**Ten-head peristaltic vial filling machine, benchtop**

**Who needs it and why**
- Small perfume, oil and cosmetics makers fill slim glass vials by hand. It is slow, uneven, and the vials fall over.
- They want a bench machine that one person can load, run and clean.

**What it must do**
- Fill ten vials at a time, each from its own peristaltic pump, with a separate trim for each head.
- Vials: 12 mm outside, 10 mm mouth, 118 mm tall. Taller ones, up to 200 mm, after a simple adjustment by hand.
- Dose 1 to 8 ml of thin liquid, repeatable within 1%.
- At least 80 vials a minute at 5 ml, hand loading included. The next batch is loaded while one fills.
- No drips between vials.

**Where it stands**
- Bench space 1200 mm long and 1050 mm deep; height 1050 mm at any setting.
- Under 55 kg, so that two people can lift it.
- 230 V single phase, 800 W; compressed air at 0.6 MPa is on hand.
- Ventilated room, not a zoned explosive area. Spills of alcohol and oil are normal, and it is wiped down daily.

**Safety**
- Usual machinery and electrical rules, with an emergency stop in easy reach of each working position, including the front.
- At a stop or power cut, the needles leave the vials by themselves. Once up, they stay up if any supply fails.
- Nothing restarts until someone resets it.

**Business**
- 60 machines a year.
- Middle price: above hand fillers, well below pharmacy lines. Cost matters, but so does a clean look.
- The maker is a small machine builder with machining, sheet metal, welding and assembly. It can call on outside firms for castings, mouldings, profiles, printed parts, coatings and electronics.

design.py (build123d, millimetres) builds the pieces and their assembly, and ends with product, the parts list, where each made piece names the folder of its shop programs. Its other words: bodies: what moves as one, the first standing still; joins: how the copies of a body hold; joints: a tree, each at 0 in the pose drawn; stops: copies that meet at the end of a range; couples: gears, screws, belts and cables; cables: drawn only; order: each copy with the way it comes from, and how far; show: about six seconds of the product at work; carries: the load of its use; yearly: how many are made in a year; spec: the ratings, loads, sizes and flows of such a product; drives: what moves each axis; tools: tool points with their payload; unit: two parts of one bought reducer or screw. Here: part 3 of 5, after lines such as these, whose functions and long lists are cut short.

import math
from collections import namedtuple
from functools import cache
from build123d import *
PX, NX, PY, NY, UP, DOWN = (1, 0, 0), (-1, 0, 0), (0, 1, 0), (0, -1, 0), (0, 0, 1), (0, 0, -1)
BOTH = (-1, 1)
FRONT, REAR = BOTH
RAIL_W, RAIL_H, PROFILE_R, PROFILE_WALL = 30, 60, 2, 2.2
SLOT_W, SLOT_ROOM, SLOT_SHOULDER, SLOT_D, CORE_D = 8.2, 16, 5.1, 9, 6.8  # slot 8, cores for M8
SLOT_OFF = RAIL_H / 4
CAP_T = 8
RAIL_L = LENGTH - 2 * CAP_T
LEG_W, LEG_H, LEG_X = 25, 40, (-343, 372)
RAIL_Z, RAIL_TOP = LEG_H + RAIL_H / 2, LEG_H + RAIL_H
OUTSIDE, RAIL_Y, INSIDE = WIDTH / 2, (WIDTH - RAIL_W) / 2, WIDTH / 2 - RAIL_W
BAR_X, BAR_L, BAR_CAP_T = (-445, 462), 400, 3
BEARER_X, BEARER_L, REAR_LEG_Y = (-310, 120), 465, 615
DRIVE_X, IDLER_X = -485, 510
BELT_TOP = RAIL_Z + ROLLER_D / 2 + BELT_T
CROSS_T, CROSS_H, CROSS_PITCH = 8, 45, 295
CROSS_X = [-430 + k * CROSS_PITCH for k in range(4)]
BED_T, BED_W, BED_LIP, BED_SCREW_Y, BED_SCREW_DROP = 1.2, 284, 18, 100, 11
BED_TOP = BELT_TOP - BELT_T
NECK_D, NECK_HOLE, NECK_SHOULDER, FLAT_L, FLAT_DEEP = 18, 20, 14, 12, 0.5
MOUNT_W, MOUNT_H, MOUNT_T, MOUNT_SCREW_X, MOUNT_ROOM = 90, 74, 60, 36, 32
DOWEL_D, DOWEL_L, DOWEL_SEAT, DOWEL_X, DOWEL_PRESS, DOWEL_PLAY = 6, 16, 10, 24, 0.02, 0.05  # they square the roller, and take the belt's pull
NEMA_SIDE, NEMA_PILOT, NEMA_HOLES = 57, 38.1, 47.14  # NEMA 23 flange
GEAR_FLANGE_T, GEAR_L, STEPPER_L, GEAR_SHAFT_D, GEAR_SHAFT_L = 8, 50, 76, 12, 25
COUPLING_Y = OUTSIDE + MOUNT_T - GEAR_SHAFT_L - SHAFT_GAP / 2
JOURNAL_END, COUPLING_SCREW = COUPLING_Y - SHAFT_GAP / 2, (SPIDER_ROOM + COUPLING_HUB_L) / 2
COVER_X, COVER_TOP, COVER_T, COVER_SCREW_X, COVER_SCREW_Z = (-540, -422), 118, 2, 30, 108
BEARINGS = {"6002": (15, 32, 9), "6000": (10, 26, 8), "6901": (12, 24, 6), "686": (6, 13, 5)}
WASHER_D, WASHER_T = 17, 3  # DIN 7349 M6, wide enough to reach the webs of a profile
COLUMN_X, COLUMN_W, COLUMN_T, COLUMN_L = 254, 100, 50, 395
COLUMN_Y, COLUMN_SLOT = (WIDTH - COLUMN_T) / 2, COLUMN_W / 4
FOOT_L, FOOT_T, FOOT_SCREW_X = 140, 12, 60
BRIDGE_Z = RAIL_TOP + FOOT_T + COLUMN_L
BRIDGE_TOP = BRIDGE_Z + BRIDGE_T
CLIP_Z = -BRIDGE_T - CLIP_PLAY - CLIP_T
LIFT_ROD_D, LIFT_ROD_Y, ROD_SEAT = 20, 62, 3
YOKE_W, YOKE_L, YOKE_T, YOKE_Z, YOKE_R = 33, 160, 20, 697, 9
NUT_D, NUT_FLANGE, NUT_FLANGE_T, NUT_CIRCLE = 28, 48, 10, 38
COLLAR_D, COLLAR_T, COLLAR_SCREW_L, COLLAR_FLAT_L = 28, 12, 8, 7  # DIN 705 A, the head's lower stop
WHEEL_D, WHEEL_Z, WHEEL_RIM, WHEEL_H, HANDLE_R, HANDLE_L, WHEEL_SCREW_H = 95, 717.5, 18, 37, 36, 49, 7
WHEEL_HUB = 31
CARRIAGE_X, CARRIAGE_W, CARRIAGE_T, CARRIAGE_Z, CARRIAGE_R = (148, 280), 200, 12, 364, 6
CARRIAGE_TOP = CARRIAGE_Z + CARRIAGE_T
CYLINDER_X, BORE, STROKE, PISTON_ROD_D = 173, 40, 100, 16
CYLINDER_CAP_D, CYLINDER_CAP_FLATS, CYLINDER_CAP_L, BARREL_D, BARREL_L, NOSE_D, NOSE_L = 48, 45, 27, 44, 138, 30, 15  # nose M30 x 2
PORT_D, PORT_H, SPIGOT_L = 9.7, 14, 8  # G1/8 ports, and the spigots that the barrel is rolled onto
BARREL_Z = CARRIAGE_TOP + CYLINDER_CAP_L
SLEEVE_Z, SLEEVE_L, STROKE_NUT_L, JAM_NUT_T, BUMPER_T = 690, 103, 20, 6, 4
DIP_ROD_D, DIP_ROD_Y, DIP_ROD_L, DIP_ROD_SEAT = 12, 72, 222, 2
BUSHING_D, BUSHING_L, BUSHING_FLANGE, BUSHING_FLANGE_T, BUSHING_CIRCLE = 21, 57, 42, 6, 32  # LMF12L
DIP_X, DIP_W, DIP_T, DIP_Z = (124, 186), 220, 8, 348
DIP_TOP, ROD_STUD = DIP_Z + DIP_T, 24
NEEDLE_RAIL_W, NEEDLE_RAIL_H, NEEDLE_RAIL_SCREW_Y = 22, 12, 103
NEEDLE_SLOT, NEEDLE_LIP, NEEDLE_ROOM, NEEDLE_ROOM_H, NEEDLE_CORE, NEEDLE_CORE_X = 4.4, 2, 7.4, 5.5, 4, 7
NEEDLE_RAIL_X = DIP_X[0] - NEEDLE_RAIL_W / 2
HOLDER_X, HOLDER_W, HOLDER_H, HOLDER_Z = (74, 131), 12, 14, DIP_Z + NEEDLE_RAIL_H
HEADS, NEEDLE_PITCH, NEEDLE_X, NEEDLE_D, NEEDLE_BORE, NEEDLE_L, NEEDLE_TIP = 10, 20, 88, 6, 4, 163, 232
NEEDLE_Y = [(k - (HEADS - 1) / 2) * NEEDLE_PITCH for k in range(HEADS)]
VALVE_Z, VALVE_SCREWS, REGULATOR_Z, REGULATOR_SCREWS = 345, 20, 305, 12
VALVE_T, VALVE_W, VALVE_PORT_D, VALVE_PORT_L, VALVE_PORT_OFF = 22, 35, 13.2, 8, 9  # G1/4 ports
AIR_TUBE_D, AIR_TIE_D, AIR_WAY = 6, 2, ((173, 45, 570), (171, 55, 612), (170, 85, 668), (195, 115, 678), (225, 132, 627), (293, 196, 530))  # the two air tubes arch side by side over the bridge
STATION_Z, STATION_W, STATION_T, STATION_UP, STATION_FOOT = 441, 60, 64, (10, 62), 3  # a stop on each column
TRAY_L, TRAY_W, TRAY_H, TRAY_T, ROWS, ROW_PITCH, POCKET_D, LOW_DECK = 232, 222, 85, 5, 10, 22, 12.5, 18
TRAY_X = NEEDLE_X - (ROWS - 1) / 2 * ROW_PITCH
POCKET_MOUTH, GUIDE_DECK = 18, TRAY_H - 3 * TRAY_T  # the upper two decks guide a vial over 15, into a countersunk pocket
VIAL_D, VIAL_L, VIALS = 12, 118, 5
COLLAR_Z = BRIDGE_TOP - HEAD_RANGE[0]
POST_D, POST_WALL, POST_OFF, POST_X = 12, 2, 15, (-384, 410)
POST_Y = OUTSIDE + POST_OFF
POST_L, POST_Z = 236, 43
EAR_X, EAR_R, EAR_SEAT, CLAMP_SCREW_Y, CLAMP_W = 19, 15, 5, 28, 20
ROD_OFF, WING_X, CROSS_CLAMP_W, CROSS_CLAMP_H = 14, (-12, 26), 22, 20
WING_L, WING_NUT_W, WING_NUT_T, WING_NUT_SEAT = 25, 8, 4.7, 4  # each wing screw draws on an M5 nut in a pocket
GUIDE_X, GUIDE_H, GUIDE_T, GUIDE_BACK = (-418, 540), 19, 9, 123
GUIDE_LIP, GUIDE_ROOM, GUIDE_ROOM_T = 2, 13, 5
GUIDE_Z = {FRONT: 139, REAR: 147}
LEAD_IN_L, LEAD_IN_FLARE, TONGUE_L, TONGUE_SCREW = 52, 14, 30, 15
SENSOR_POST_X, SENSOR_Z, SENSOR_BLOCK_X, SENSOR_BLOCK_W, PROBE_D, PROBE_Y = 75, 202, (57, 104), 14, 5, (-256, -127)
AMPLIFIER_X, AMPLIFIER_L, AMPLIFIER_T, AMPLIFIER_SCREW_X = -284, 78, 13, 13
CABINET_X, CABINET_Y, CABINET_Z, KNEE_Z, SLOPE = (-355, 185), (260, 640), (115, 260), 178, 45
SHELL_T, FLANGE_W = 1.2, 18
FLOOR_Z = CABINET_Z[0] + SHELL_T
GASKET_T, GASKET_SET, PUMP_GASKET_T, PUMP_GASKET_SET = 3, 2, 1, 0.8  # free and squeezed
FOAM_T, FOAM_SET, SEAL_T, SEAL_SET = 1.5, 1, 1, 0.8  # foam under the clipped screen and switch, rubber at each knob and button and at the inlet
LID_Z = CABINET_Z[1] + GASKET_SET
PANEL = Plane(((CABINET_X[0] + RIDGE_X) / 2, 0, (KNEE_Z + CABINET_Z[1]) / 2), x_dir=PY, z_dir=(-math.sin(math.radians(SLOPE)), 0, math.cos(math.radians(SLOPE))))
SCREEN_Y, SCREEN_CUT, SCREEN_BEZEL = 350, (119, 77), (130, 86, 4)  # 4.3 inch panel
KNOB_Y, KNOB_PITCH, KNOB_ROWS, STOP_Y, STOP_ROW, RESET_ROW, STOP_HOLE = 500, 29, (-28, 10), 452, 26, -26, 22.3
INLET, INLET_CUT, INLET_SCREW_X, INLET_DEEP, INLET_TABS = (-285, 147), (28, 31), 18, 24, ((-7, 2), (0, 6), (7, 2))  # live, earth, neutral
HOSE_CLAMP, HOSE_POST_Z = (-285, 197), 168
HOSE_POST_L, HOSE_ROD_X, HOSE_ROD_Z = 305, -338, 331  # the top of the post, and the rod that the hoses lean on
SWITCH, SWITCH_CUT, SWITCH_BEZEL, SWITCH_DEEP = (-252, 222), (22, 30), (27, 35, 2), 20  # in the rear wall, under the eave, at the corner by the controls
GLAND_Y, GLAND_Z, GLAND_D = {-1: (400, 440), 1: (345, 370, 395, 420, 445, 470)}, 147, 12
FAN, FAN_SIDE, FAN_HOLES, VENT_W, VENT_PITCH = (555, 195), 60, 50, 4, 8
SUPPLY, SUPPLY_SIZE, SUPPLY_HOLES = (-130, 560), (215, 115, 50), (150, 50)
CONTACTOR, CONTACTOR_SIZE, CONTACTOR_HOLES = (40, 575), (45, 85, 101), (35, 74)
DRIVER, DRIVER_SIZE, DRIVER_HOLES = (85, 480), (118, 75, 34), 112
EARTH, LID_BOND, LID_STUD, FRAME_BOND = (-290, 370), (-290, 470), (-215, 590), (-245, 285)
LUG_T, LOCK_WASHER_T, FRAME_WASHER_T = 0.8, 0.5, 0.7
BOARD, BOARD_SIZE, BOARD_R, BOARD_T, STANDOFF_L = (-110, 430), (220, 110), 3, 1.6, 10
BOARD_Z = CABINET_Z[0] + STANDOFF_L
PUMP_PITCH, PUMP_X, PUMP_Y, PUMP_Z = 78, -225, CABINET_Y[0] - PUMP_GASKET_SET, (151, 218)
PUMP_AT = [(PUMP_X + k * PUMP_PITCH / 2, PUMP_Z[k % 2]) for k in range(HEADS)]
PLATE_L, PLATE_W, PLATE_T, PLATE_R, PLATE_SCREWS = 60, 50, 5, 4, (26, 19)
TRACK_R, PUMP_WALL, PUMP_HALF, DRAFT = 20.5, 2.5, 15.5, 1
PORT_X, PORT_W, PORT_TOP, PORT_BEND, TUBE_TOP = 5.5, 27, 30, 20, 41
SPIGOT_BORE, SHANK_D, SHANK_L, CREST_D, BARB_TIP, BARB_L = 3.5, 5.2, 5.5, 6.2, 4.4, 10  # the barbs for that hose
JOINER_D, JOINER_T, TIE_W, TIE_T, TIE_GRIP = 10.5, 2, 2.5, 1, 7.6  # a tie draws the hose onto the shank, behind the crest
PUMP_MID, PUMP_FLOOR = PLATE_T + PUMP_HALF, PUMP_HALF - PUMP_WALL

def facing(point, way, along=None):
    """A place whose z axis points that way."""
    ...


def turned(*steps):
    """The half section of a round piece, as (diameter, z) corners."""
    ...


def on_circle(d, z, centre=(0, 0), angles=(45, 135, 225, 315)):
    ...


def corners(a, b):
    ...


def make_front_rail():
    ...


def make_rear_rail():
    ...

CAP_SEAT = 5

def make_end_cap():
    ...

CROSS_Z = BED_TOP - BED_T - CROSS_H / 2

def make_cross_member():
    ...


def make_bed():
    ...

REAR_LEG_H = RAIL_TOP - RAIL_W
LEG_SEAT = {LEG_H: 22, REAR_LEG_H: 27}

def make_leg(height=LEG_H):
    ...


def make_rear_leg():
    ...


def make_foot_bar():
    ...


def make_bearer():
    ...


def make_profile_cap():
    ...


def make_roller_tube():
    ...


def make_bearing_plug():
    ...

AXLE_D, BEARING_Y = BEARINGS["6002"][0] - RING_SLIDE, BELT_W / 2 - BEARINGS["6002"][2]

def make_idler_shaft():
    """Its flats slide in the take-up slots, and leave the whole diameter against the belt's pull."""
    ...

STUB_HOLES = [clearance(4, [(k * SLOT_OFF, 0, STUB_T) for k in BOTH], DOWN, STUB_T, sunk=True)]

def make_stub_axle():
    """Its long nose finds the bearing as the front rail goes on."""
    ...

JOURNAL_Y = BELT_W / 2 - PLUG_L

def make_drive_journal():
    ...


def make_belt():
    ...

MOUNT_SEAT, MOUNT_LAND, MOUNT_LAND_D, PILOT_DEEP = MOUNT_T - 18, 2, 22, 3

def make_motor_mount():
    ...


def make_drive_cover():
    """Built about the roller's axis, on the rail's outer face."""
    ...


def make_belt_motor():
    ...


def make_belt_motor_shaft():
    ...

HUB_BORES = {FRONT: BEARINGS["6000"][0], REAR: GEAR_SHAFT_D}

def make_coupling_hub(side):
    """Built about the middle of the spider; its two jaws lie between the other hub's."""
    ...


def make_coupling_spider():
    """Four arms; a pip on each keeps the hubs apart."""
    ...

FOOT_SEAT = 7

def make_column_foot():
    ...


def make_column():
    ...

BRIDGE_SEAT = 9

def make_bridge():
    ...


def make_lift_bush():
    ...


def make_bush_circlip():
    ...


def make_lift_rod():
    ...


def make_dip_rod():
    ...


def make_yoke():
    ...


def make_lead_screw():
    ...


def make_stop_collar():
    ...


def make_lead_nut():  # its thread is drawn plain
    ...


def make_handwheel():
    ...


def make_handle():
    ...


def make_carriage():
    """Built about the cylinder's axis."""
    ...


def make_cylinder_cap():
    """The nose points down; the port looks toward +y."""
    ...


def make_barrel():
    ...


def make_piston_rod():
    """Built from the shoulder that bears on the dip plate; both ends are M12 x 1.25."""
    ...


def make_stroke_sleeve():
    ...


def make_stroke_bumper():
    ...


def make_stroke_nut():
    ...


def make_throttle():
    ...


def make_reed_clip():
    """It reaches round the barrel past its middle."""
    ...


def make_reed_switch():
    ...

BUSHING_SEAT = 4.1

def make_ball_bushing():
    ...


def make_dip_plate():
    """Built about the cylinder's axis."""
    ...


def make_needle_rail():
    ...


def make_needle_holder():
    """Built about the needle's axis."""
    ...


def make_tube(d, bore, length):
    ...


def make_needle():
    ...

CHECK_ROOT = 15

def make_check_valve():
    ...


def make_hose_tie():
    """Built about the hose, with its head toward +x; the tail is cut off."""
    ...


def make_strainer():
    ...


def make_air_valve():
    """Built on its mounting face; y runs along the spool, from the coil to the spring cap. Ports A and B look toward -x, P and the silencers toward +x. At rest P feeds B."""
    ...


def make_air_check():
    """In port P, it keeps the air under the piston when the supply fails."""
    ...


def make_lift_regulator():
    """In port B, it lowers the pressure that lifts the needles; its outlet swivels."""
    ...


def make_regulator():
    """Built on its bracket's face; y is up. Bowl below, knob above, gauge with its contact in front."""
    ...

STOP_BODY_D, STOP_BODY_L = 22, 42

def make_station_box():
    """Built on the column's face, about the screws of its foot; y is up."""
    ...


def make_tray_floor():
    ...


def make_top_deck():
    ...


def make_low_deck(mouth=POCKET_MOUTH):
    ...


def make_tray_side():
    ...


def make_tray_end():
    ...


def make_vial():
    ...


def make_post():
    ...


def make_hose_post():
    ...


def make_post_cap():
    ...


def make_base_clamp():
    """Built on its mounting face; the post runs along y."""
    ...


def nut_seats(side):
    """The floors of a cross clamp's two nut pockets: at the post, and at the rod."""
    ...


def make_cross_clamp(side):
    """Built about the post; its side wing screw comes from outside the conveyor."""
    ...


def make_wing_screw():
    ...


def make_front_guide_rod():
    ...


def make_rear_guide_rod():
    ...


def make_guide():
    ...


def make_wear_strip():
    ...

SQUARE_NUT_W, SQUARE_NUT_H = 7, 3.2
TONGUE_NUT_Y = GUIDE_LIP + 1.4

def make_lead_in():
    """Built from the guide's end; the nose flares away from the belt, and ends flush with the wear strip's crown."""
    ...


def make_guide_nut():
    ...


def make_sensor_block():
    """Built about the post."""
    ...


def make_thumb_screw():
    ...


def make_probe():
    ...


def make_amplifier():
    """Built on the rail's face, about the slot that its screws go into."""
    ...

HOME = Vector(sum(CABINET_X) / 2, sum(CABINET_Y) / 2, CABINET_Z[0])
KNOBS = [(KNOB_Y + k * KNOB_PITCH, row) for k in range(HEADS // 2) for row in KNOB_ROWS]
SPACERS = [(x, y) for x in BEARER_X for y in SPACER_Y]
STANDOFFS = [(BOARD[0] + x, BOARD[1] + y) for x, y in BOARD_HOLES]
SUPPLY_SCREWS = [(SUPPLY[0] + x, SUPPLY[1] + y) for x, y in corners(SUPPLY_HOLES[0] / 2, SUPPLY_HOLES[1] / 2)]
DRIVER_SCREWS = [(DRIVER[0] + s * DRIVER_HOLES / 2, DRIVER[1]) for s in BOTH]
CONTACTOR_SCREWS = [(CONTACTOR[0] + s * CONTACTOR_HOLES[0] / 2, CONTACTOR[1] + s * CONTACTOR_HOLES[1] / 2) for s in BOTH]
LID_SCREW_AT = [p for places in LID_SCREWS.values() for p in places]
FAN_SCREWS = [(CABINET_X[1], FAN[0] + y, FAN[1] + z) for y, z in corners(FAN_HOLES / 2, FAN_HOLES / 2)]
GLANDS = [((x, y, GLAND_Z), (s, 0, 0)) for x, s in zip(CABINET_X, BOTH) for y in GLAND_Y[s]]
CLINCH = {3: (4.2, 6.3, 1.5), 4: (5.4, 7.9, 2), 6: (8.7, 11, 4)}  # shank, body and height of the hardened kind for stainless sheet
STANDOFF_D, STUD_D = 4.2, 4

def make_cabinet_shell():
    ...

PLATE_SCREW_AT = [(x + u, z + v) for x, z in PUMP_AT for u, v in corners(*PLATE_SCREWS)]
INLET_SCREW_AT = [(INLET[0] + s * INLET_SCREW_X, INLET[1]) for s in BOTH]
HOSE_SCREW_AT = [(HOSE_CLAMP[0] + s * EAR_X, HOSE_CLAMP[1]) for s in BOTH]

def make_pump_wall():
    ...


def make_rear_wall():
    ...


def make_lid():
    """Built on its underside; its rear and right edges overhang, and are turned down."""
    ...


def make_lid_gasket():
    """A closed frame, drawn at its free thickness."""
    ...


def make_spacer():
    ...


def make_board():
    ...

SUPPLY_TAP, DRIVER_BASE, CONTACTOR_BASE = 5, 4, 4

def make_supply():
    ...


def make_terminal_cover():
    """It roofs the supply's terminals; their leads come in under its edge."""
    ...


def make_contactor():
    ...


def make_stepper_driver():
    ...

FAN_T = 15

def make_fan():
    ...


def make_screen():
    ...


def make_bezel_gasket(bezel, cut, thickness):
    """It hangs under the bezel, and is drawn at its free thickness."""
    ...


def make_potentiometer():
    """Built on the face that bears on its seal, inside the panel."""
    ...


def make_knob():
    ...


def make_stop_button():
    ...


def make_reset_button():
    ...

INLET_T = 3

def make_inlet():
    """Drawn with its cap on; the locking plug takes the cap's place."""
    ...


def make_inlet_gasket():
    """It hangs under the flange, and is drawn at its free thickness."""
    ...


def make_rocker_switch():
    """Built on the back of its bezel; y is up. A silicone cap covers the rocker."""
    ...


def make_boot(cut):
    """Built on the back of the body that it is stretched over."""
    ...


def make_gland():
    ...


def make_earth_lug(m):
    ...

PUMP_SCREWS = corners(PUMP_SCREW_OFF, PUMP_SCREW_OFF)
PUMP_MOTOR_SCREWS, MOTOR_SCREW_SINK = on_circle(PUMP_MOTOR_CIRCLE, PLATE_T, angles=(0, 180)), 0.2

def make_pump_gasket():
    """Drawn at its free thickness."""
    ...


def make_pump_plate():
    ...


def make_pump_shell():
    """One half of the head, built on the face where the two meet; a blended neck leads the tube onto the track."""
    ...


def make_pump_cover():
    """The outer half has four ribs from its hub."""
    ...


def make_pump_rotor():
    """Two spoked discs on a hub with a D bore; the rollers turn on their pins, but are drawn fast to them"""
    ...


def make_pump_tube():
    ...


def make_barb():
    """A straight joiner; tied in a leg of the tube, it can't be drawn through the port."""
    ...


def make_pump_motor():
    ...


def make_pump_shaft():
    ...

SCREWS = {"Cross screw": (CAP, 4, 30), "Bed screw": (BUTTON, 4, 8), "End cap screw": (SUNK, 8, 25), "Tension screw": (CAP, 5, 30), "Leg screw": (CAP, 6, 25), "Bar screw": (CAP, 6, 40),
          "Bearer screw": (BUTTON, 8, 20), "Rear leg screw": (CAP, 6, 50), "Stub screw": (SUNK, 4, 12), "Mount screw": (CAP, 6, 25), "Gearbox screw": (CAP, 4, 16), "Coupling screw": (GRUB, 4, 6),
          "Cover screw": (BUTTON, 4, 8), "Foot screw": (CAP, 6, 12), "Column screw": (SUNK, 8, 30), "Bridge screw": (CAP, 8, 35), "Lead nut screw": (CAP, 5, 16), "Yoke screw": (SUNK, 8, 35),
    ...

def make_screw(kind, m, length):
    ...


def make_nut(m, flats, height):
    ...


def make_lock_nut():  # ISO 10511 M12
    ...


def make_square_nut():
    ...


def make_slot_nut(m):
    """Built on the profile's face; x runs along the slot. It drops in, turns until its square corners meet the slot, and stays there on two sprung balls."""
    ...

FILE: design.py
@cache
def make_ring(name, outer):
    bore, d, wide = BEARINGS[name]
    return make_tube(d, bore + 0.36 * (d - bore), wide) if outer else make_tube(bore + 0.32 * (d - bore), bore, wide)


def make_thick_washer():
    return make_tube(WASHER_D, 6.4, WASHER_T)


def make_pin(d, length):
    with BuildPart() as pin:
        revolve(turned((0, 0), (0.8 * d, 0), (d, 0.1 * d), (d, length - 0.1 * d), (0.8 * d, length), (0, length)), Axis.Z)
    return pin.part


@cache
def make_clinch_nut(m):
    shank, body, height = CLINCH[m]
    with BuildPart() as nut_body:
        revolve(turned((m, -0.9), (shank, -0.9), (shank, 0), (body, 0), (body, height), (m, height)), Axis.Z)
    return nut_body.part


# ================================================================ where the copies stand
def across(side):
    return (0, side, 0)


def each(points, way, along=None):
    return [facing(p, way, along) for p in points]


def within(frames, *places):
    return [frame * place for frame in frames for place in places]


def around(x, z, slot_x):
    return [(x + u, z + v) for u, v in corners(slot_x, SLOT_OFF)]


LEG_AT = [(x, s * RAIL_Y) for s in BOTH for x in LEG_X]
BAR_AT = [(x, s * RAIL_Y) for s in BOTH for x in BAR_X]
FOOT_AT = [(COLUMN_X + k * FOOT_SCREW_X, s * RAIL_Y) for s in BOTH for k in BOTH]
REAR_LEG_AT = [(x + s * SLOT_OFF, REAR_LEG_Y) for x, s in zip(BEARER_X, BOTH)]
POSTS = [(x, s) for s in BOTH for x in POST_X]
END_CAPS = [facing((k * RAIL_L / 2, s * RAIL_Y, RAIL_Z), (k, 0, 0), UP) for s in BOTH for k in BOTH]
MOUNT = facing((DRIVE_X, OUTSIDE, RAIL_Z), PY, NX)
GEARBOX = facing((DRIVE_X, OUTSIDE + MOUNT_T, RAIL_Z), NY, UP)
COUPLING = facing((DRIVE_X, COUPLING_Y, RAIL_Z), PY, UP)
STUB = facing((DRIVE_X, -INSIDE, RAIL_Z), PY, UP)
ROLLER_ENDS = [(DRIVE_X, FRONT), (IDLER_X, FRONT), (IDLER_X, REAR)]
ROLLER_BEARINGS = [facing((x, s * BEARING_Y, RAIL_Z), across(s)) for x, s in ROLLER_ENDS]
CLAMP_SCREW_WAYS = (PX, NX, PX, PX, PX)
BASE_CLAMPS = [facing((x, s * OUTSIDE, RAIL_Z + SLOT_OFF), across(s), way) for (x, s), way in zip(POSTS + [(SENSOR_POST_X, FRONT)], CLAMP_SCREW_WAYS)] + [facing((HOSE_CLAMP[0], CABINET_Y[0], HOSE_CLAMP[1]), NY, NX)]
EARS = [Pos(s * EAR_X, 0, 0) for s in BOTH]
POST_FEET = [Pos(x, s * POST_Y, POST_Z) for x, s in POSTS + [(SENSOR_POST_X, FRONT)]]
HOSE_POST = Pos(HOSE_CLAMP[0], CABINET_Y[0] - POST_OFF, HOSE_POST_Z)
HOSE_CROSS = HOSE_POST * Pos(0, 0, HOSE_ROD_Z - HOSE_POST_Z) * Rot(0, 0, 90)
HOSE_ROD = facing((HOSE_ROD_X, CABINET_Y[0] - POST_OFF + ROD_OFF, HOSE_ROD_Z), PX)
GUIDES = [Pos(0, s * GUIDE_BACK, GUIDE_Z[s]) * Rot(180 * (s > 0), 0, 0) for s in BOTH]
AMPLIFIER = facing((AMPLIFIER_X, -OUTSIDE, RAIL_Z - SLOT_OFF), NY)
VALVE = facing((COLUMN_X - COLUMN_SLOT, OUTSIDE, VALVE_Z), PY, NX)
AIR_CHECK = VALVE * facing((VALVE_W / 2, 0, VALVE_T / 2), PX)
LIFT_REGULATOR = VALVE * facing((-VALVE_W / 2, -VALVE_PORT_OFF, VALVE_T / 2), NX, UP)
REGULATOR = facing((COLUMN_X + COLUMN_SLOT, OUTSIDE, REGULATOR_Z), PY, NX)
STATIONS = [facing((COLUMN_X, s * OUTSIDE, STATION_Z), across(s), (-s, 0, 0)) for s in BOTH]
PORT_Z = (CARRIAGE_TOP + PORT_H, BARREL_Z + BARREL_L + CYLINDER_CAP_L - PORT_H)
REEDS = [Pos(CYLINDER_X, 0, BARREL_Z + (BARREL_L - STROKE) / 2 + k * STROKE) * Rot(0, 0, 50) for k in (0, 1)]
WHEEL = Pos(COLUMN_X, 0, WHEEL_Z)
AIR_ARCH = [facing(b, (Vector(b) - a).normalized() + (Vector(c) - b).normalized(), (1, -0.7, 0)) for a, b, c in zip(AIR_WAY, AIR_WAY[1:], AIR_WAY[2:])]
CHECK_AT = [(100 - 6 * k + 8 * (k % 2), y, 543 + 2 * k + 6 * (k % 2)) for k, y in enumerate(NEEDLE_Y)]
STRAINER_AT = [(370 + 16 * k, 490, 7) for k in range(HEADS)]
PUMPS = [facing((x, PUMP_Y, z), NY) for x, z in PUMP_AT]
JOINER_Y, TIE_OFF = TUBE_TOP + JOINER_T / 2, (JOINER_T + SHANK_L) / 2
HALVES = [Pos(0, 0, PUMP_MID) * Rot(0, 180, 0), Pos(0, 0, PUMP_MID)]
INLET_FACE = facing((INLET[0], CABINET_Y[0] - SEAL_SET, INLET[1]), NY)
SWITCH_FACE = facing((SWITCH[0], CABINET_Y[1] + FOAM_SET, SWITCH[1]), PY, NX)
SCREEN_FACE = PANEL.location * Pos(SCREEN_Y, 0, FOAM_SET)
STOP_FACE, RESET_FACE = [PANEL.location * Pos(STOP_Y, row, SEAL_SET) for row in (STOP_ROW, RESET_ROW)]
POT_FACES = [PANEL.location * Pos(*k, -SHELL_T - SEAL_SET) for k in KNOBS]
FAN_FACE = facing((CABINET_X[1] - SHELL_T, *FAN), NX)
STUDS = [Pos(*EARTH, HOME.Z), Pos(*LID_BOND, HOME.Z), facing((*FRAME_BOND, FLOOR_Z), DOWN, NY), facing((*LID_STUD, LID_Z + SHELL_T), DOWN, NY)]
FRAME_EARTH = facing((FRAME_BOND[0], OUTSIDE, RAIL_Z + SLOT_OFF), PY)
TRAY_WALL_Z = BELT_TOP + TRAY_H / 2

PLACES = {
    "Front rail": [Pos(0, -RAIL_Y, RAIL_Z)],
    "Rear rail": [Pos(0, RAIL_Y, RAIL_Z)],
    "End cap": END_CAPS,
    "End cap screw": within(END_CAPS, *[Pos(k * SLOT_OFF, 0, CAP_T) for k in BOTH]),
    "Tension screw": within(END_CAPS[1::2], Pos(0, 0, CAP_T - CAP_SEAT)),
    "Cross member": [Pos(x, 0, CROSS_Z) for x in CROSS_X],
    "Cross screw": [facing((x, s * (OUTSIDE - SLOT_D), RAIL_Z + k * SLOT_OFF), across(s)) for s in BOTH for x in CROSS_X for k in BOTH],
    "Bed": [Pos((CROSS_X[0] + CROSS_X[-1]) / 2, 0, BED_TOP)],
    "Bed screw": [facing((x + s * (CROSS_T / 2 + BED_T), k * BED_SCREW_Y, BED_TOP - BED_SCREW_DROP), (s, 0, 0)) for x, s in zip((CROSS_X[0], CROSS_X[-1]), BOTH) for k in BOTH],
    "Leg": [Pos(x, y, 0) for x, y in LEG_AT],
    "Leg nut": each([(x, y, LEG_H) for x, y in LEG_AT], DOWN),

    "Leg screw": each([(x, y, LEG_SEAT[LEG_H]) for x, y in LEG_AT], DOWN),
    "Foot bar": [Pos(x, 0, LEG_H - RAIL_W / 2) for x in BAR_X],
    "Bar nut": each([(x, y, LEG_H) for x, y in BAR_AT], DOWN),
    "Bar washer": each([(x, y, LEG_H - RAIL_W) for x, y in BAR_AT], DOWN),
    "Bar screw": each([(x, y, LEG_H - RAIL_W - WASHER_T) for x, y in BAR_AT], DOWN),
    "Profile cap": [facing((x, s * BAR_L / 2, LEG_H - RAIL_W / 2), across(s)) for s in BOTH for x in BAR_X] + each([(x, OUTSIDE + BEARER_L, RAIL_Z + SLOT_OFF) for x in BEARER_X], PY),
    "Bearer": [Pos(x, OUTSIDE, RAIL_Z + SLOT_OFF) for x in BEARER_X],
    "Bearer screw": each([(x + k * SLOT_OFF, OUTSIDE - PROFILE_WALL, RAIL_Z + SLOT_OFF) for x in BEARER_X for k in BOTH], NY),
    "Rear leg": [Pos(x, y, 0) for x, y in REAR_LEG_AT],
    "Rear leg nut": each([(x, y, REAR_LEG_H) for x, y in REAR_LEG_AT], DOWN, PY),
    "Rear leg screw": each([(x, y, LEG_SEAT[REAR_LEG_H]) for x, y in REAR_LEG_AT], DOWN),
    "Roller tube": each([(x, 0, RAIL_Z) for x in (DRIVE_X, IDLER_X)], PY),
    "Bearing plug": [facing((x, s * JOURNAL_Y, RAIL_Z), across(s)) for x, s in ROLLER_ENDS],
    "Roller bearing outer ring": ROLLER_BEARINGS,
    "Roller bearing inner ring": ROLLER_BEARINGS,
    "Idler shaft": [facing((IDLER_X, 0, RAIL_Z), PY)],
    "Stub axle": [STUB],
    "Stub nut": each([(DRIVE_X, -INSIDE, RAIL_Z + k * SLOT_OFF) for k in BOTH], PY),
    "Stub screw": within([STUB], *[Pos(p) for p in STUB_HOLES[0].places]),
    "Drive journal": [facing((DRIVE_X, JOURNAL_Y, RAIL_Z), PY, UP)],
    "Belt": [Pos((DRIVE_X + IDLER_X) / 2, 0, RAIL_Z)],
    "Motor mount": [MOUNT],
    "Mount dowel": within([MOUNT], *[Pos(s * DOWEL_X, 0, DOWEL_SEAT - DOWEL_L) for s in BOTH]),
    "Journal bearing outer ring": [MOUNT],
    "Journal bearing inner ring": [MOUNT],
    "Mount nut": each([(x, OUTSIDE, z) for x, z in around(DRIVE_X, RAIL_Z, MOUNT_SCREW_X)], PY),
    "Mount screw": each([(x, OUTSIDE + MOUNT_T - MOUNT_SEAT, z) for x, z in around(DRIVE_X, RAIL_Z, MOUNT_SCREW_X)], PY),
    "Coupling roller hub": [COUPLING],
    "Coupling spider": [COUPLING],
    "Coupling motor hub": [COUPLING],
    "Coupling screw": [Pos(DRIVE_X, COUPLING_Y + s * COUPLING_SCREW, RAIL_Z + d / 2 - FLAT_DEEP + 6) for s, d in HUB_BORES.items()],
    "Belt motor": [GEARBOX],
    "Belt motor shaft": [GEARBOX],
    "Gearbox screw": within([GEARBOX], *each([(x, y, -GEAR_FLANGE_T) for x, y in corners(NEMA_HOLES / 2, NEMA_HOLES / 2)], DOWN)),
    "Drive cover": [Pos(DRIVE_X, OUTSIDE, RAIL_Z)],
    "Cover screw": each([(DRIVE_X + s * COVER_SCREW_X, OUTSIDE - COVER_T, COVER_SCREW_Z) for s in BOTH], NY),

    "Column foot": [Pos(COLUMN_X, s * COLUMN_Y, RAIL_TOP) * Rot(0, 0, 180 * (s > 0)) for s in BOTH],
    "Foot nut": each([(x, y, RAIL_TOP) for x, y in FOOT_AT], UP),
    "Foot screw": each([(x, y, RAIL_TOP + FOOT_T - FOOT_SEAT) for x, y in FOOT_AT], UP),
    "Column": [Pos(COLUMN_X, s * COLUMN_Y, RAIL_TOP + FOOT_T) for s in BOTH],
    "Column screw": each([(COLUMN_X + k * COLUMN_SLOT, s * COLUMN_Y, RAIL_TOP) for s in BOTH for k in BOTH], DOWN),
    "Bridge": [Pos(COLUMN_X, 0, BRIDGE_Z)],
    "Bridge screw": [Pos(COLUMN_X + x, y, BRIDGE_TOP - BRIDGE_SEAT) for x, y in corners(COLUMN_SLOT, COLUMN_Y)],
    "Lift bush": [Pos(COLUMN_X, s * LIFT_ROD_Y, BRIDGE_TOP) for s in BOTH],
    "Bush circlip": [Pos(COLUMN_X, s * LIFT_ROD_Y, BRIDGE_TOP + CLIP_Z) for s in BOTH],
    "Lead nut": [Pos(COLUMN_X, 0, BRIDGE_Z)],
    "Lead nut screw": each(on_circle(NUT_CIRCLE, BRIDGE_Z - NUT_FLANGE_T + 5, (COLUMN_X, 0)), DOWN),
    "Air valve": [VALVE],
    "Air check valve": [AIR_CHECK],
    "Lift regulator": [LIFT_REGULATOR],
    "Valve nut": each([(COLUMN_X - COLUMN_SLOT, OUTSIDE, VALVE_Z + s * VALVE_SCREWS) for s in BOTH], PY, UP),
    "Valve screw": within([VALVE], *[Pos(0, s * VALVE_SCREWS, VALVE_T) for s in BOTH]),
    "Filter regulator": [REGULATOR],
    "Regulator nut": each([(COLUMN_X + COLUMN_SLOT, OUTSIDE, REGULATOR_Z + s * REGULATOR_SCREWS) for s in BOTH], PY, UP),
    "Regulator screw": within([REGULATOR], *[Pos(0, s * REGULATOR_SCREWS, EAR_SEAT) for s in BOTH]),
    "Station box": STATIONS,
    "Station button": within(STATIONS, facing((0, STATION_UP[1], STATION_T / 2), PY)),
    "Station nut": [facing((COLUMN_X + k * COLUMN_SLOT, s * OUTSIDE, STATION_Z), across(s), UP) for s in BOTH for k in BOTH],
    "Station screw": within(STATIONS, *[Pos(s * COLUMN_SLOT, 0, STATION_FOOT) for s in BOTH]),
    "Lift rod": [Pos(COLUMN_X, s * LIFT_ROD_Y, CARRIAGE_TOP - ROD_SEAT) for s in BOTH],
    "Yoke": [Pos(COLUMN_X, 0, YOKE_Z)],
    "Yoke screw": [Pos(COLUMN_X, s * LIFT_ROD_Y, YOKE_Z + YOKE_T) for s in BOTH],
    "Yoke bearing outer ring": [Pos(COLUMN_X, 0, YOKE_Z)],
    "Yoke bearing inner ring": [Pos(COLUMN_X, 0, YOKE_Z)],
    "Lead screw": [Pos(COLUMN_X, 0, YOKE_Z)],
    "Stop collar": [Pos(COLUMN_X, 0, COLLAR_Z)],
    "Collar screw": [facing((COLUMN_X + COLLAR_D / 2, 0, COLLAR_Z + COLLAR_T / 2), PX)],
    "Handwheel": [WHEEL],
    "Handwheel screw": [WHEEL * facing((0, BEARINGS["6901"][0] / 2 - FLAT_DEEP + 6, WHEEL_SCREW_H), PY)],
    "Handwheel washer": [WHEEL * Pos(0, 0, WHEEL_HUB)],
    "Handwheel end screw": [WHEEL * Pos(0, 0, WHEEL_HUB + WASHER_T)],
    "Handle": [WHEEL * Pos(0, -HANDLE_R, WHEEL_H)],
    "Carriage": [Pos(CYLINDER_X, 0, CARRIAGE_Z)],
    "Carriage screw": each([(COLUMN_X, s * LIFT_ROD_Y, CARRIAGE_Z) for s in BOTH], DOWN),
    "Ball bushing": [Pos(CYLINDER_X, s * DIP_ROD_Y, CARRIAGE_Z) for s in BOTH],
    "Bushing screw": each([p for s in BOTH for p in on_circle(BUSHING_CIRCLE, CARRIAGE_Z - BUSHING_FLANGE_T + BUSHING_SEAT, (CYLINDER_X, s * DIP_ROD_Y))], DOWN),
    "Lower cylinder cap": [Pos(CYLINDER_X, 0, CARRIAGE_TOP)],
    "Upper cylinder cap": [Pos(CYLINDER_X, 0, BARREL_Z + BARREL_L + CYLINDER_CAP_L) * Rot(0, 180, 0)],
    "Cylinder barrel": [Pos(CYLINDER_X, 0, BARREL_Z)],
    "Piston rod": [Pos(CYLINDER_X, 0, DIP_TOP)],
    "Stroke sleeve": [Pos(CYLINDER_X, 0, SLEEVE_Z)],
    "Stroke bumper": [Pos(CYLINDER_X, 0, BARREL_Z + BARREL_L + CYLINDER_CAP_L + NOSE_L)],
    "Stroke nut": [Pos(CYLINDER_X, 0, SLEEVE_Z + SLEEVE_L)],
    "Stroke jam nut": [Pos(CYLINDER_X, 0, SLEEVE_Z + SLEEVE_L + STROKE_NUT_L)],
    "Throttle": each([(CYLINDER_X, 21, z) for z in PORT_Z], PY, UP),
    "Reed clip": REEDS,
    "Reed switch": REEDS,
    "Dip plate": [Pos(CYLINDER_X, 0, DIP_Z)],
    "Piston rod nut": [facing((CYLINDER_X, 0, DIP_Z), DOWN)],
    "Dip rod": [Pos(CYLINDER_X, s * DIP_ROD_Y, DIP_TOP - DIP_ROD_SEAT) for s in BOTH],
    "Dip rod screw": each([(CYLINDER_X, s * DIP_ROD_Y, DIP_Z) for s in BOTH], DOWN),
    "Needle rail": [Pos(NEEDLE_RAIL_X, 0, DIP_Z)],
    "Needle rail screw": each([(DIP_X[0] - NEEDLE_RAIL_W, s * NEEDLE_RAIL_SCREW_Y, DIP_Z + DIP_T / 2) for s in BOTH], NX),
    "Needle holder": [Pos(NEEDLE_X, y, HOLDER_Z) for y in NEEDLE_Y],
    "Holder nut": [Pos(NEEDLE_RAIL_X, y, HOLDER_Z - NEEDLE_LIP - SQUARE_NUT_H) for y in NEEDLE_Y],
    "Holder screw": [Pos(NEEDLE_RAIL_X, y, HOLDER_Z + HOLDER_H) for y in NEEDLE_Y],
    "Needle": [Pos(NEEDLE_X, y, NEEDLE_TIP) for y in NEEDLE_Y],
    "Needle screw": each([(NEEDLE_X - NEEDLE_D / 2 - 16, y, HOLDER_Z + HOLDER_H / 2) for y in NEEDLE_Y], NX),
    "Check valve": [Pos(p) for p in CHECK_AT],
    "Check valve tie": [Pos(p) * Pos(0, 0, CHECK_ROOT + SHANK_L / 2) for p in CHECK_AT],
    "Strainer": each(STRAINER_AT, PY),

    "Tray floor": [Pos(TRAY_X, 0, BELT_TOP)],
    "Tray side": [facing((TRAY_X, s * (TRAY_W / 2 - TRAY_T), TRAY_WALL_Z), across(s)) for s in BOTH],
    "Tray end": [facing((TRAY_X + s * (TRAY_L / 2 - TRAY_T), 0, TRAY_WALL_Z), (s, 0, 0)) for s in BOTH],
    "Low deck": [Pos(TRAY_X, 0, BELT_TOP + LOW_DECK)],
    "Guide deck": [Pos(TRAY_X, 0, BELT_TOP + GUIDE_DECK)],
    "Top deck": [Pos(TRAY_X, 0, BELT_TOP + TRAY_H - TRAY_T)],
    "Vial": [Pos(NEEDLE_X, y, BELT_TOP + TRAY_T) for y in NEEDLE_Y[:VIALS]],
    "Base clamp": BASE_CLAMPS,
    "Ear nut": within(BASE_CLAMPS[:-1], *EARS),
    "Ear screw": within(BASE_CLAMPS[:-1], *[ear * Pos(0, 0, EAR_SEAT) for ear in EARS]),
    "Hose ear screw": within(BASE_CLAMPS[-1:], *[ear * Pos(0, 0, EAR_SEAT) for ear in EARS]),
    "Clamp screw": within(BASE_CLAMPS, facing((CLAMP_W / 2, 0, CLAMP_SCREW_Y), PX)),
    "Post": POST_FEET + [HOSE_ROD],
    "Post cap": within(POST_FEET + [HOSE_ROD], Pos(0, 0, POST_L)) + [HOSE_ROD * Rot(180, 0, 0), HOSE_POST * Pos(0, 0, HOSE_POST_L)],
    "Hose post": [HOSE_POST],
    "Hose cross clamp": [HOSE_CROSS],
    "Hose wing screw": within([HOSE_CROSS], facing((WING_X[0], CROSS_CLAMP_W / 2, 0), PY, UP), facing((WING_X[1], 0, CROSS_CLAMP_H / 2), UP, PY)),
    "Hose clamp nut": within([HOSE_CROSS], *nut_seats(REAR)),
    "Front cross clamp": [Pos(x, -POST_Y, GUIDE_Z[FRONT]) for x in POST_X],
    "Rear cross clamp": [Pos(x, POST_Y, GUIDE_Z[REAR]) for x in POST_X],
    "Post wing screw": [facing((x + WING_X[0], s * (POST_Y + CROSS_CLAMP_W / 2), GUIDE_Z[s]), across(s), UP) for x, s in POSTS],
    "Rod wing screw": [facing((x + WING_X[1], s * POST_Y, GUIDE_Z[s] + CROSS_CLAMP_H / 2), UP, PY) for x, s in POSTS],
    "Cross clamp nut": [Pos(x, s * POST_Y, GUIDE_Z[s]) * seat for x, s in POSTS for seat in nut_seats(s)],
    "Front guide rod": each([(x + ROD_OFF, -GUIDE_BACK, GUIDE_Z[FRONT]) for x in POST_X], NY, UP),
    "Rear guide rod": each([(x + ROD_OFF, GUIDE_BACK, GUIDE_Z[REAR]) for x in POST_X], PY, UP),
    "Guide": within(GUIDES, Pos(sum(GUIDE_X) / 2, 0, 0)),
    "Wear strip": within(GUIDES, Pos(sum(GUIDE_X) / 2, 0, 0)),
    "Guide nut": within(GUIDES, *each([(x + ROD_OFF, GUIDE_LIP, 0) for x in POST_X], PY)),
    "Lead-in": within(GUIDES, Pos(GUIDE_X[0], 0, 0)),
    "Lead-in nut": within(GUIDES, facing((GUIDE_X[0] + TONGUE_SCREW, TONGUE_NUT_Y, 0), PY)),
    "Lead-in screw": within(GUIDES, facing((GUIDE_X[0] + TONGUE_SCREW, GUIDE_LIP + GUIDE_ROOM_T - 6, 0), NY)),
    "Sensor block": [Pos(SENSOR_POST_X, -POST_Y, SENSOR_Z)],
    "Thumb screw": [facing((SENSOR_POST_X - POST_D / 2 - 20, -POST_Y, SENSOR_Z), NX), facing((NEEDLE_X + PROBE_D / 2 + 20, -POST_Y, SENSOR_Z), PX)],
    "Fibre probe": [facing((NEEDLE_X, PROBE_Y[0], SENSOR_Z), PY)],
    "Fibre amplifier": [AMPLIFIER],
    "Amplifier nut": within([AMPLIFIER], *[Pos(s * AMPLIFIER_SCREW_X, 0, 0) for s in BOTH]),
    "Amplifier screw": within([AMPLIFIER], *[Pos(s * AMPLIFIER_SCREW_X, 0, AMPLIFIER_T) for s in BOTH]),

    "Cabinet shell": [Pos(HOME)],
    "Pump wall": [Pos(HOME)],
    "Rear wall": [Pos(HOME)],
    "Lid": [Pos(HOME.X, HOME.Y, LID_Z)],
    "Lid gasket": [Pos(HOME.X, HOME.Y, LID_Z - GASKET_T)],
    "Lid screw": [Pos(*p, LID_Z + SHELL_T) for p in LID_SCREW_AT],
    "Lid nut": each([(*p, CABINET_Z[1] - SHELL_T) for p in LID_SCREW_AT], DOWN),
    "Plate nut": each([(x, CABINET_Y[0] + SHELL_T, z) for x, z in PLATE_SCREW_AT], PY),
    "Hose ear nut": each([(x, CABINET_Y[0] + SHELL_T, z) for x, z in HOSE_SCREW_AT], PY),
    "Spacer": [Pos(x, y, RAIL_TOP) for x, y in SPACERS],
    "Cabinet nut": [Pos(x, y, FLOOR_Z) for x, y in SPACERS],
    "Cabinet washer": each([(x, y, REAR_LEG_H) for x, y in SPACERS], DOWN),
    "Cabinet screw": each([(x, y, REAR_LEG_H - WASHER_T) for x, y in SPACERS], DOWN),
    "Standoff": [Pos(x, y, HOME.Z) for x, y in STANDOFFS],
    "Controller board": [Pos(*BOARD, BOARD_Z)],
    "Board screw": [Pos(x, y, BOARD_Z + BOARD_T) for x, y in STANDOFFS],
    "Power supply": [Pos(*SUPPLY, FLOOR_Z)],
    "Terminal cover": [Pos(*SUPPLY, FLOOR_Z)],
    "Contactor": [Pos(*CONTACTOR, FLOOR_Z)],
    "Contactor nut": each([(x, y, HOME.Z) for x, y in CONTACTOR_SCREWS], DOWN),
    "Contactor screw": [Pos(x, y, FLOOR_Z + CONTACTOR_BASE) for x, y in CONTACTOR_SCREWS],
    "Stepper driver": [Pos(*DRIVER, FLOOR_Z)],
    "Supply screw": each([(x, y, HOME.Z) for x, y in SUPPLY_SCREWS], DOWN),
    "Driver nut": each([(x, y, HOME.Z) for x, y in DRIVER_SCREWS], DOWN),
    "Driver screw": [Pos(x, y, FLOOR_Z + DRIVER_BASE) for x, y in DRIVER_SCREWS],
    "Earth stud": STUDS,
    "Earth lug": within(STUDS, Pos(0, 0, SHELL_T)),
    "Earth lock washer": within(STUDS, Pos(0, 0, SHELL_T + LUG_T)),
    "Earth nut": within(STUDS, Pos(0, 0, SHELL_T + LUG_T + LOCK_WASHER_T)),
    "Frame earth nut": [FRAME_EARTH],
    "Frame earth washer": [FRAME_EARTH],
    "Frame earth lug": [FRAME_EARTH * Pos(0, 0, FRAME_WASHER_T)],
    "Frame earth screw": [FRAME_EARTH * Pos(0, 0, FRAME_WASHER_T + LUG_T)],
    "Fan": [FAN_FACE],
    "Fan screw": each(FAN_SCREWS, PX),
    "Fan nut": within([FAN_FACE], *[Pos(x, y, FAN_T) for x, y in corners(FAN_HOLES / 2, FAN_HOLES / 2)]),
    "Touch screen": [SCREEN_FACE],
    "Screen gasket": [SCREEN_FACE],
    "Potentiometer": POT_FACES,
    "Potentiometer seal": POT_FACES,
    "Potentiometer nut": [PANEL.location * Pos(*k, 0) for k in KNOBS],
    "Knob": [PANEL.location * Pos(*k, 1) for k in KNOBS],
    "Stop button": [STOP_FACE],
    "Stop button seal": [STOP_FACE * Pos(0, 0, -SEAL_T)],
    "Stop button nut": [STOP_FACE * facing((0, 0, -SHELL_T - SEAL_SET), DOWN)],
    "Reset button": [RESET_FACE],
    "Reset button seal": [RESET_FACE * Pos(0, 0, -SEAL_T)],
    "Reset button nut": [RESET_FACE * facing((0, 0, -SHELL_T - SEAL_SET), DOWN)],
    "Mains inlet": [INLET_FACE],
    "Inlet gasket": [INLET_FACE],
    "Inlet boot": [INLET_FACE * Pos(0, 0, -INLET_DEEP)],
    "Inlet screw": within([INLET_FACE], *[Pos(s * INLET_SCREW_X, 0, INLET_T) for s in BOTH]),
    "Inlet nut": each([(x, CABINET_Y[0] + SHELL_T, z) for x, z in INLET_SCREW_AT], PY, UP),
    "Mains switch": [SWITCH_FACE],
    "Switch gasket": [SWITCH_FACE],
    "Switch boot": [SWITCH_FACE * Pos(0, 0, -SWITCH_DEEP)],
    "Cable gland": [facing(at, way) for at, way in GLANDS],
    "Gland nut": [facing(at, way) * facing((0, 0, -SHELL_T), DOWN) for at, way in GLANDS],

    "Pump gasket": within(PUMPS, Pos(0, 0, -PUMP_GASKET_SET)),
    "Pump plate": PUMPS,
    "Plate screw": within(PUMPS, *[Pos(x, y, PLATE_T) for x, y in corners(*PLATE_SCREWS)]),
    "Pump motor": PUMPS,
    "Pump motor shaft": PUMPS,
    "Pump motor screw": within(PUMPS, *[Pos(x, y, z - MOTOR_SCREW_SINK) for x, y, z in PUMP_MOTOR_SCREWS]),
    "Pump shell": within(PUMPS, HALVES[0]),
    "Pump cover": within(PUMPS, HALVES[1]),
    "Pump screw": within(PUMPS, *[Pos(x, y, PUMP_MID + PUMP_HALF) for x, y in PUMP_SCREWS]),
    "Pump rotor": within(PUMPS, HALVES[1]),
    "Pump bearing outer ring": within(PUMPS, *within(HALVES, Pos(0, 0, PUMP_FLOOR))),
    "Pump bearing inner ring": within(PUMPS, *within(HALVES, Pos(0, 0, PUMP_FLOOR))),
    "Pump tube": within(PUMPS, HALVES[1]),
    "Hose barb": within(PUMPS, *each([(s * PORT_X, JOINER_Y, PUMP_MID) for s in BOTH], PY)),
    "Tube tie": within(PUMPS, *[facing((s * PORT_X, JOINER_Y - TIE_OFF, PUMP_MID), PY, (s, 0, 0)) for s in BOTH]),
    "Hose tie": within(PUMPS, facing((PORT_X, JOINER_Y + TIE_OFF, PUMP_MID), PY)),
}


def placed(name, piece=None):
    piece = piece or make_screw(*SCREWS[name])
    return [at * piece for at in PLACES[name]]


if __name__ == "__main__":
    assembly = Compound(children=[
        *placed("Front rail", make_front_rail()),  # Front rail
        *placed("Rear rail", make_rear_rail()),  # Rear rail
        *placed("End cap", make_end_cap()),  # End cap
        *placed("End cap screw"),  # End cap screw
        *placed("Tension screw"),  # Tension screw
        *placed("Cross member", make_cross_member()),  # Cross member
        *placed("Cross screw"),  # Cross screw
        *placed("Bed", make_bed()),  # Bed
        *placed("Bed screw"),  # Bed screw
        *placed("Leg", make_leg()),  # Leg
        *placed("Leg nut", make_slot_nut(6)),  # Leg nut
        *placed("Leg screw"),  # Leg screw
        *placed("Foot bar", make_foot_bar()),  # Foot bar
        *placed("Bar nut", make_slot_nut(6)),  # Bar nut
        *placed("Bar washer", make_thick_washer()),  # Bar washer
        *placed("Bar screw"),  # Bar screw
        *placed("Profile cap", make_profile_cap()),  # Profile cap
        *placed("Bearer", make_bearer()),  # Bearer
        *placed("Bearer screw"),  # Bearer screw
        *placed("Rear leg", make_rear_leg()),  # Rear leg
        *placed("Rear leg nut", make_slot_nut(6)),  # Rear leg nut
        *placed("Rear leg screw"),  # Rear leg screw
        *placed("Roller tube", make_roller_tube()),  # Roller tube
        *placed("Bearing plug", make_bearing_plug()),  # Bearing plug
        *placed("Roller bearing outer ring", make_ring("6002", True)),  # Roller bearing outer ring
        *placed("Roller bearing inner ring", make_ring("6002", False)),  # Roller bearing inner ring
        *placed("Idler shaft", make_idler_shaft()),  # Idler shaft
        *placed("Stub axle", make_stub_axle()),  # Stub axle
        *placed("Stub nut", make_slot_nut(4)),  # Stub nut
        *placed("Stub screw"),  # Stub screw
        *placed("Drive journal", make_drive_journal()),  # Drive journal
        *placed("Belt", make_belt()),  # Belt
        *placed("Motor mount", make_motor_mount()),  # Motor mount
        *placed("Mount dowel", make_pin(DOWEL_D, DOWEL_L)),  # Mount dowel
        *placed("Journal bearing outer ring", make_ring("6000", True)),  # Journal bearing outer ring
        *placed("Journal bearing inner ring", make_ring("6000", False)),  # Journal bearing inner ring
        *placed("Mount nut", make_slot_nut(6)),  # Mount nut
        *placed("Mount screw"),  # Mount screw
        *placed("Coupling roller hub", make_coupling_hub(FRONT)),  # Coupling roller hub
        *placed("Coupling spider", make_coupling_spider()),  # Coupling spider
        *placed("Coupling motor hub", make_coupling_hub(REAR)),  # Coupling motor hub
        *placed("Coupling screw"),  # Coupling screw
        *placed("Belt motor", make_belt_motor()),  # Belt motor
        *placed("Belt motor shaft", make_belt_motor_shaft()),  # Belt motor shaft
        *placed("Gearbox screw"),  # Gearbox screw
        *placed("Drive cover", make_drive_cover()),  # Drive cover
        *placed("Cover screw"),  # Cover screw
        *placed("Column foot", make_column_foot()),  # Column foot
        *placed("Foot nut", make_slot_nut(6)),  # Foot nut
        *placed("Foot screw"),  # Foot screw
        *placed("Column", make_column()),  # Column
        *placed("Column screw"),  # Column screw
        *placed("Bridge", make_bridge()),  # Bridge
        *placed("Bridge screw"),  # Bridge screw
        *placed("Lift bush", make_lift_bush()),  # Lift bush
        *placed("Bush circlip", make_bush_circlip()),  # Bush circlip
        *placed("Lead nut", make_lead_nut()),  # Lead nut
        *placed("Lead nut screw"),  # Lead nut screw
        *placed("Air valve", make_air_valve()),  # Air valve
        *placed("Air check valve", make_air_check()),  # Air check valve
        *placed("Lift regulator", make_lift_regulator()),  # Lift regulator
        *placed("Valve nut", make_slot_nut(4)),  # Valve nut
        *placed("Valve screw"),  # Valve screw
        *placed("Filter regulator", make_regulator()),  # Filter regulator
        *placed("Regulator nut", make_slot_nut(4)),  # Regulator nut
        *placed("Regulator screw"),  # Regulator screw
        *placed("Station box", make_station_box()),  # Station box
        *placed("Station button", make_stop_button()),  # Station button
        *placed("Station nut", make_slot_nut(4)),  # Station nut
        *placed("Station screw"),  # Station screw
        *placed("Lift rod", make_lift_rod()),  # Lift rod
        *placed("Yoke", make_yoke()),  # Yoke
        *placed("Yoke screw"),  # Yoke screw
        *placed("Yoke bearing outer ring", make_ring("6901", True)),  # Yoke bearing outer ring
        *placed("Yoke bearing inner ring", make_ring("6901", False)),  # Yoke bearing inner ring
        *placed("Lead screw", make_lead_screw()),  # Lead screw
        *placed("Stop collar", make_stop_collar()),  # Stop collar
        *placed("Collar screw"),  # Collar screw
        *placed("Handwheel", make_handwheel()),  # Handwheel
        *placed("Handwheel screw"),  # Handwheel screw
        *placed("Handwheel washer", make_thick_washer()),  # Handwheel washer
        *placed("Handwheel end screw"),  # Handwheel end screw
        *placed("Handle", make_handle()),  # Handle
        *placed("Carriage", make_carriage()),  # Carriage
        *placed("Carriage screw"),  # Carriage screw
        *placed("Ball bushing", make_ball_bushing()),  # Ball bushing
        *placed("Bushing screw"),  # Bushing screw
        *placed("Lower cylinder cap", make_cylinder_cap()),  # Lower cylinder cap
        *placed("Upper cylinder cap", make_cylinder_cap()),  # Upper cylinder cap
        *placed("Cylinder barrel", make_barrel()),  # Cylinder barrel
        *placed("Piston rod", make_piston_rod()),  # Piston rod
        *placed("Stroke sleeve", make_stroke_sleeve()),  # Stroke sleeve
        *placed("Stroke bumper", make_stroke_bumper()),  # Stroke bumper
        *placed("Stroke nut", make_stroke_nut()),  # Stroke nut
        *placed("Stroke jam nut", make_nut(12, 17, JAM_NUT_T)),  # Stroke jam nut
        *placed("Throttle", make_throttle()),  # Throttle
        *placed("Reed clip", make_reed_clip()),  # Reed clip

        *placed("Reed switch", make_reed_switch()),  # Reed switch
        *placed("Dip plate", make_dip_plate()),  # Dip plate
        *placed("Piston rod nut", make_lock_nut()),  # Piston rod nut
        *placed("Dip rod", make_dip_rod()),  # Dip rod
        *placed("Dip rod screw"),  # Dip rod screw
        *placed("Needle rail", make_needle_rail()),  # Needle rail
        *placed("Needle rail screw"),  # Needle rail screw
        *placed("Needle holder", make_needle_holder()),  # Needle holder
        *placed("Holder nut", make_square_nut()),  # Holder nut
        *placed("Holder screw"),  # Holder screw
        *placed("Needle", make_needle()),  # Needle
        *placed("Needle screw"),  # Needle screw
        *placed("Check valve", make_check_valve()),  # Check valve
        *placed("Check valve tie", make_hose_tie()),  # Check valve tie
        *placed("Strainer", make_strainer()),  # Strainer
        *placed("Tray floor", make_tray_floor()),  # Tray floor
        *placed("Tray side", make_tray_side()),  # Tray side
        *placed("Tray end", make_tray_end()),  # Tray end
        *placed("Low deck", make_low_deck()),  # Low deck
        *placed("Guide deck", make_low_deck()),  # Guide deck
        *placed("Top deck", make_top_deck()),  # Top deck
        *placed("Vial", make_vial()),  # Vial
        *placed("Base clamp", make_base_clamp()),  # Base clamp
        *placed("Ear nut", make_slot_nut(4)),  # Ear nut
        *placed("Ear screw"),  # Ear screw
        *placed("Clamp screw"),  # Clamp screw
        *placed("Post", make_post()),  # Post
        *placed("Post cap", make_post_cap()),  # Post cap
        *placed("Hose post", make_hose_post()),  # Hose post
        *placed("Hose ear screw"),  # Hose ear screw
        *placed("Hose cross clamp", make_cross_clamp(REAR)),  # Hose cross clamp
        *placed("Hose wing screw", make_wing_screw()),  # Hose wing screw
        *placed("Hose clamp nut", make_nut(5, WING_NUT_W, WING_NUT_T)),  # Hose clamp nut
        *placed("Front cross clamp", make_cross_clamp(FRONT)),  # Front cross clamp
        *placed("Rear cross clamp", make_cross_clamp(REAR)),  # Rear cross clamp
        *placed("Post wing screw", make_wing_screw()),  # Post wing screw
        *placed("Rod wing screw", make_wing_screw()),  # Rod wing screw
        *placed("Cross clamp nut", make_nut(5, WING_NUT_W, WING_NUT_T)),  # Cross clamp nut
        *placed("Front guide rod", make_front_guide_rod()),  # Front guide rod
        *placed("Rear guide rod", make_rear_guide_rod()),  # Rear guide rod
        *placed("Guide", make_guide()),  # Guide
        *placed("Wear strip", make_wear_strip()),  # Wear strip
        *placed("Guide nut", make_guide_nut()),  # Guide nut
        *placed("Lead-in", make_lead_in()),  # Lead-in
        *placed("Lead-in nut", make_square_nut()),  # Lead-in nut
        *placed("Lead-in screw"),  # Lead-in screw
        *placed("Sensor block", make_sensor_block()),  # Sensor block
        *placed("Thumb screw", make_thumb_screw()),  # Thumb screw
        *placed("Fibre probe", make_probe()),  # Fibre probe
        *placed("Fibre amplifier", make_amplifier()),  # Fibre amplifier
        *placed("Amplifier nut", make_slot_nut(4)),  # Amplifier nut
        *placed("Amplifier screw"),  # Amplifier screw
        *placed("Cabinet shell", make_cabinet_shell()),  # Cabinet shell
        *placed("Pump wall", make_pump_wall()),  # Pump wall
        *placed("Rear wall", make_rear_wall()),  # Rear wall
        *placed("Lid", make_lid()),  # Lid
        *placed("Lid gasket", make_lid_gasket()),  # Lid gasket
        *placed("Lid screw"),  # Lid screw
        *placed("Lid nut", make_clinch_nut(4)),  # Lid nut
        *placed("Plate nut", make_clinch_nut(3)),  # Plate nut
        *placed("Hose ear nut", make_clinch_nut(4)),  # Hose ear nut
        *placed("Spacer", make_spacer()),  # Spacer
        *placed("Cabinet nut", make_clinch_nut(6)),  # Cabinet nut
        *placed("Cabinet washer", make_thick_washer()),  # Cabinet washer
        *placed("Cabinet screw"),  # Cabinet screw
        *placed("Standoff", make_tube(STANDOFF_D, 3, STANDOFF_L)),  # Standoff
        *placed("Controller board", make_board()),  # Controller board
        *placed("Board screw"),  # Board screw
        *placed("Power supply", make_supply()),  # Power supply
        *placed("Terminal cover", make_terminal_cover()),  # Terminal cover
        *placed("Contactor", make_contactor()),  # Contactor
        *placed("Contactor nut", make_clinch_nut(4)),  # Contactor nut
        *placed("Contactor screw"),  # Contactor screw
        *placed("Stepper driver", make_stepper_driver()),  # Stepper driver
        *placed("Supply screw"),  # Supply screw
        *placed("Driver nut", make_clinch_nut(4)),  # Driver nut
        *placed("Driver screw"),  # Driver screw
        *placed("Earth stud", make_pin(STUD_D, 8)),  # Earth stud
        *placed("Earth lug", make_earth_lug(4)),  # Earth lug
        *placed("Earth lock washer", make_tube(8, 4.3, LOCK_WASHER_T)),  # Earth lock washer
        *placed("Earth nut", make_nut(4, 7, 3.2)),  # Earth nut
        *placed("Frame earth nut", make_slot_nut(6)),  # Frame earth nut
        *placed("Frame earth washer", make_tube(11, 6.4, FRAME_WASHER_T)),  # Frame earth washer
        *placed("Frame earth lug", make_earth_lug(6)),  # Frame earth lug
        *placed("Frame earth screw"),  # Frame earth screw
        *placed("Fan", make_fan()),  # Fan
        *placed("Fan screw"),  # Fan screw
        *placed("Fan nut", make_nut(4, 7, 3.2)),  # Fan nut
        *placed("Touch screen", make_screen()),  # Touch screen
        *placed("Screen gasket", make_bezel_gasket(SCREEN_BEZEL, SCREEN_CUT, FOAM_T)),  # Screen gasket
        *placed("Potentiometer", make_potentiometer()),  # Potentiometer
        *placed("Potentiometer seal", make_tube(13, 7, SEAL_T)),  # Potentiometer seal
        *placed("Potentiometer nut", make_nut(7, 10, 2)),  # Potentiometer nut
        *placed("Knob", make_knob()),  # Knob
        *placed("Stop button", make_stop_button()),  # Stop button
        *placed("Stop button seal", make_tube(29, STOP_BODY_D, SEAL_T)),  # Stop button seal
        *placed("Stop button nut", make_nut(22, 27, 6)),  # Stop button nut
        *placed("Reset button", make_reset_button()),  # Reset button
        *placed("Reset button seal", make_tube(29, STOP_BODY_D, SEAL_T)),  # Reset button seal
        *placed("Reset button nut", make_nut(22, 27, 6)),  # Reset button nut
        *placed("Mains inlet", make_inlet()),  # Mains inlet
        *placed("Inlet gasket", make_inlet_gasket()),  # Inlet gasket
        *placed("Inlet boot", make_boot(INLET_CUT)),  # Inlet boot
        *placed("Inlet screw"),  # Inlet screw
        *placed("Inlet nut", make_nut(3, 5.5, 2.4)),  # Inlet nut
        *placed("Mains switch", make_rocker_switch()),  # Mains switch
        *placed("Switch gasket", make_bezel_gasket(SWITCH_BEZEL, SWITCH_CUT, FOAM_T)),  # Switch gasket
        *placed("Switch boot", make_boot(SWITCH_CUT)),  # Switch boot
        *placed("Cable gland", make_gland()),  # Cable gland
        *placed("Gland nut", make_nut(GLAND_D, 17, 5)),  # Gland nut
        *placed("Pump gasket", make_pump_gasket()),  # Pump gasket
        *placed("Pump plate", make_pump_plate()),  # Pump plate
        *placed("Plate screw"),  # Plate screw
        *placed("Pump motor", make_pump_motor()),  # Pump motor
        *placed("Pump motor shaft", make_pump_shaft()),  # Pump motor shaft
        *placed("Pump motor screw"),  # Pump motor screw
        *placed("Pump shell", make_pump_shell()),  # Pump shell
        *placed("Pump cover", make_pump_cover()),  # Pump cover
        *placed("Pump screw"),  # Pump screw
        *placed("Pump rotor", make_pump_rotor()),  # Pump rotor
        *placed("Pump bearing outer ring", make_ring("686", True)),  # Pump bearing outer ring
        *placed("Pump bearing inner ring", make_ring("686", False)),  # Pump bearing inner ring
        *placed("Pump tube", make_pump_tube()),  # Pump tube
        *placed("Hose barb", make_barb()),  # Hose barb
        *placed("Tube tie", make_hose_tie()),  # Tube tie
        *placed("Hose tie", make_hose_tie()),  # Hose tie
    ])


# ================================================================ the product
def copies(name, *numbers):
    """The names of these copies of a piece, or of all of them."""
    return [f"{name}-{n}" for n in numbers or range(1, len(PLACES[name]) + 1)]


def every(*names):
    return [copy for name in names for copy in copies(name)]


def share(name, k, parts):
    """The k-th of so many equal shares of a piece's copies."""
    size = len(PLACES[name]) // parts
    return copies(name)[k * size:(k + 1) * size]


def of_pump(k, *names):
    return [copy for name in names for copy in share(name, k, HEADS)]


def of_side(side, *names):
    return [copy for name in names for copy in share(name, side > 0, 2)]
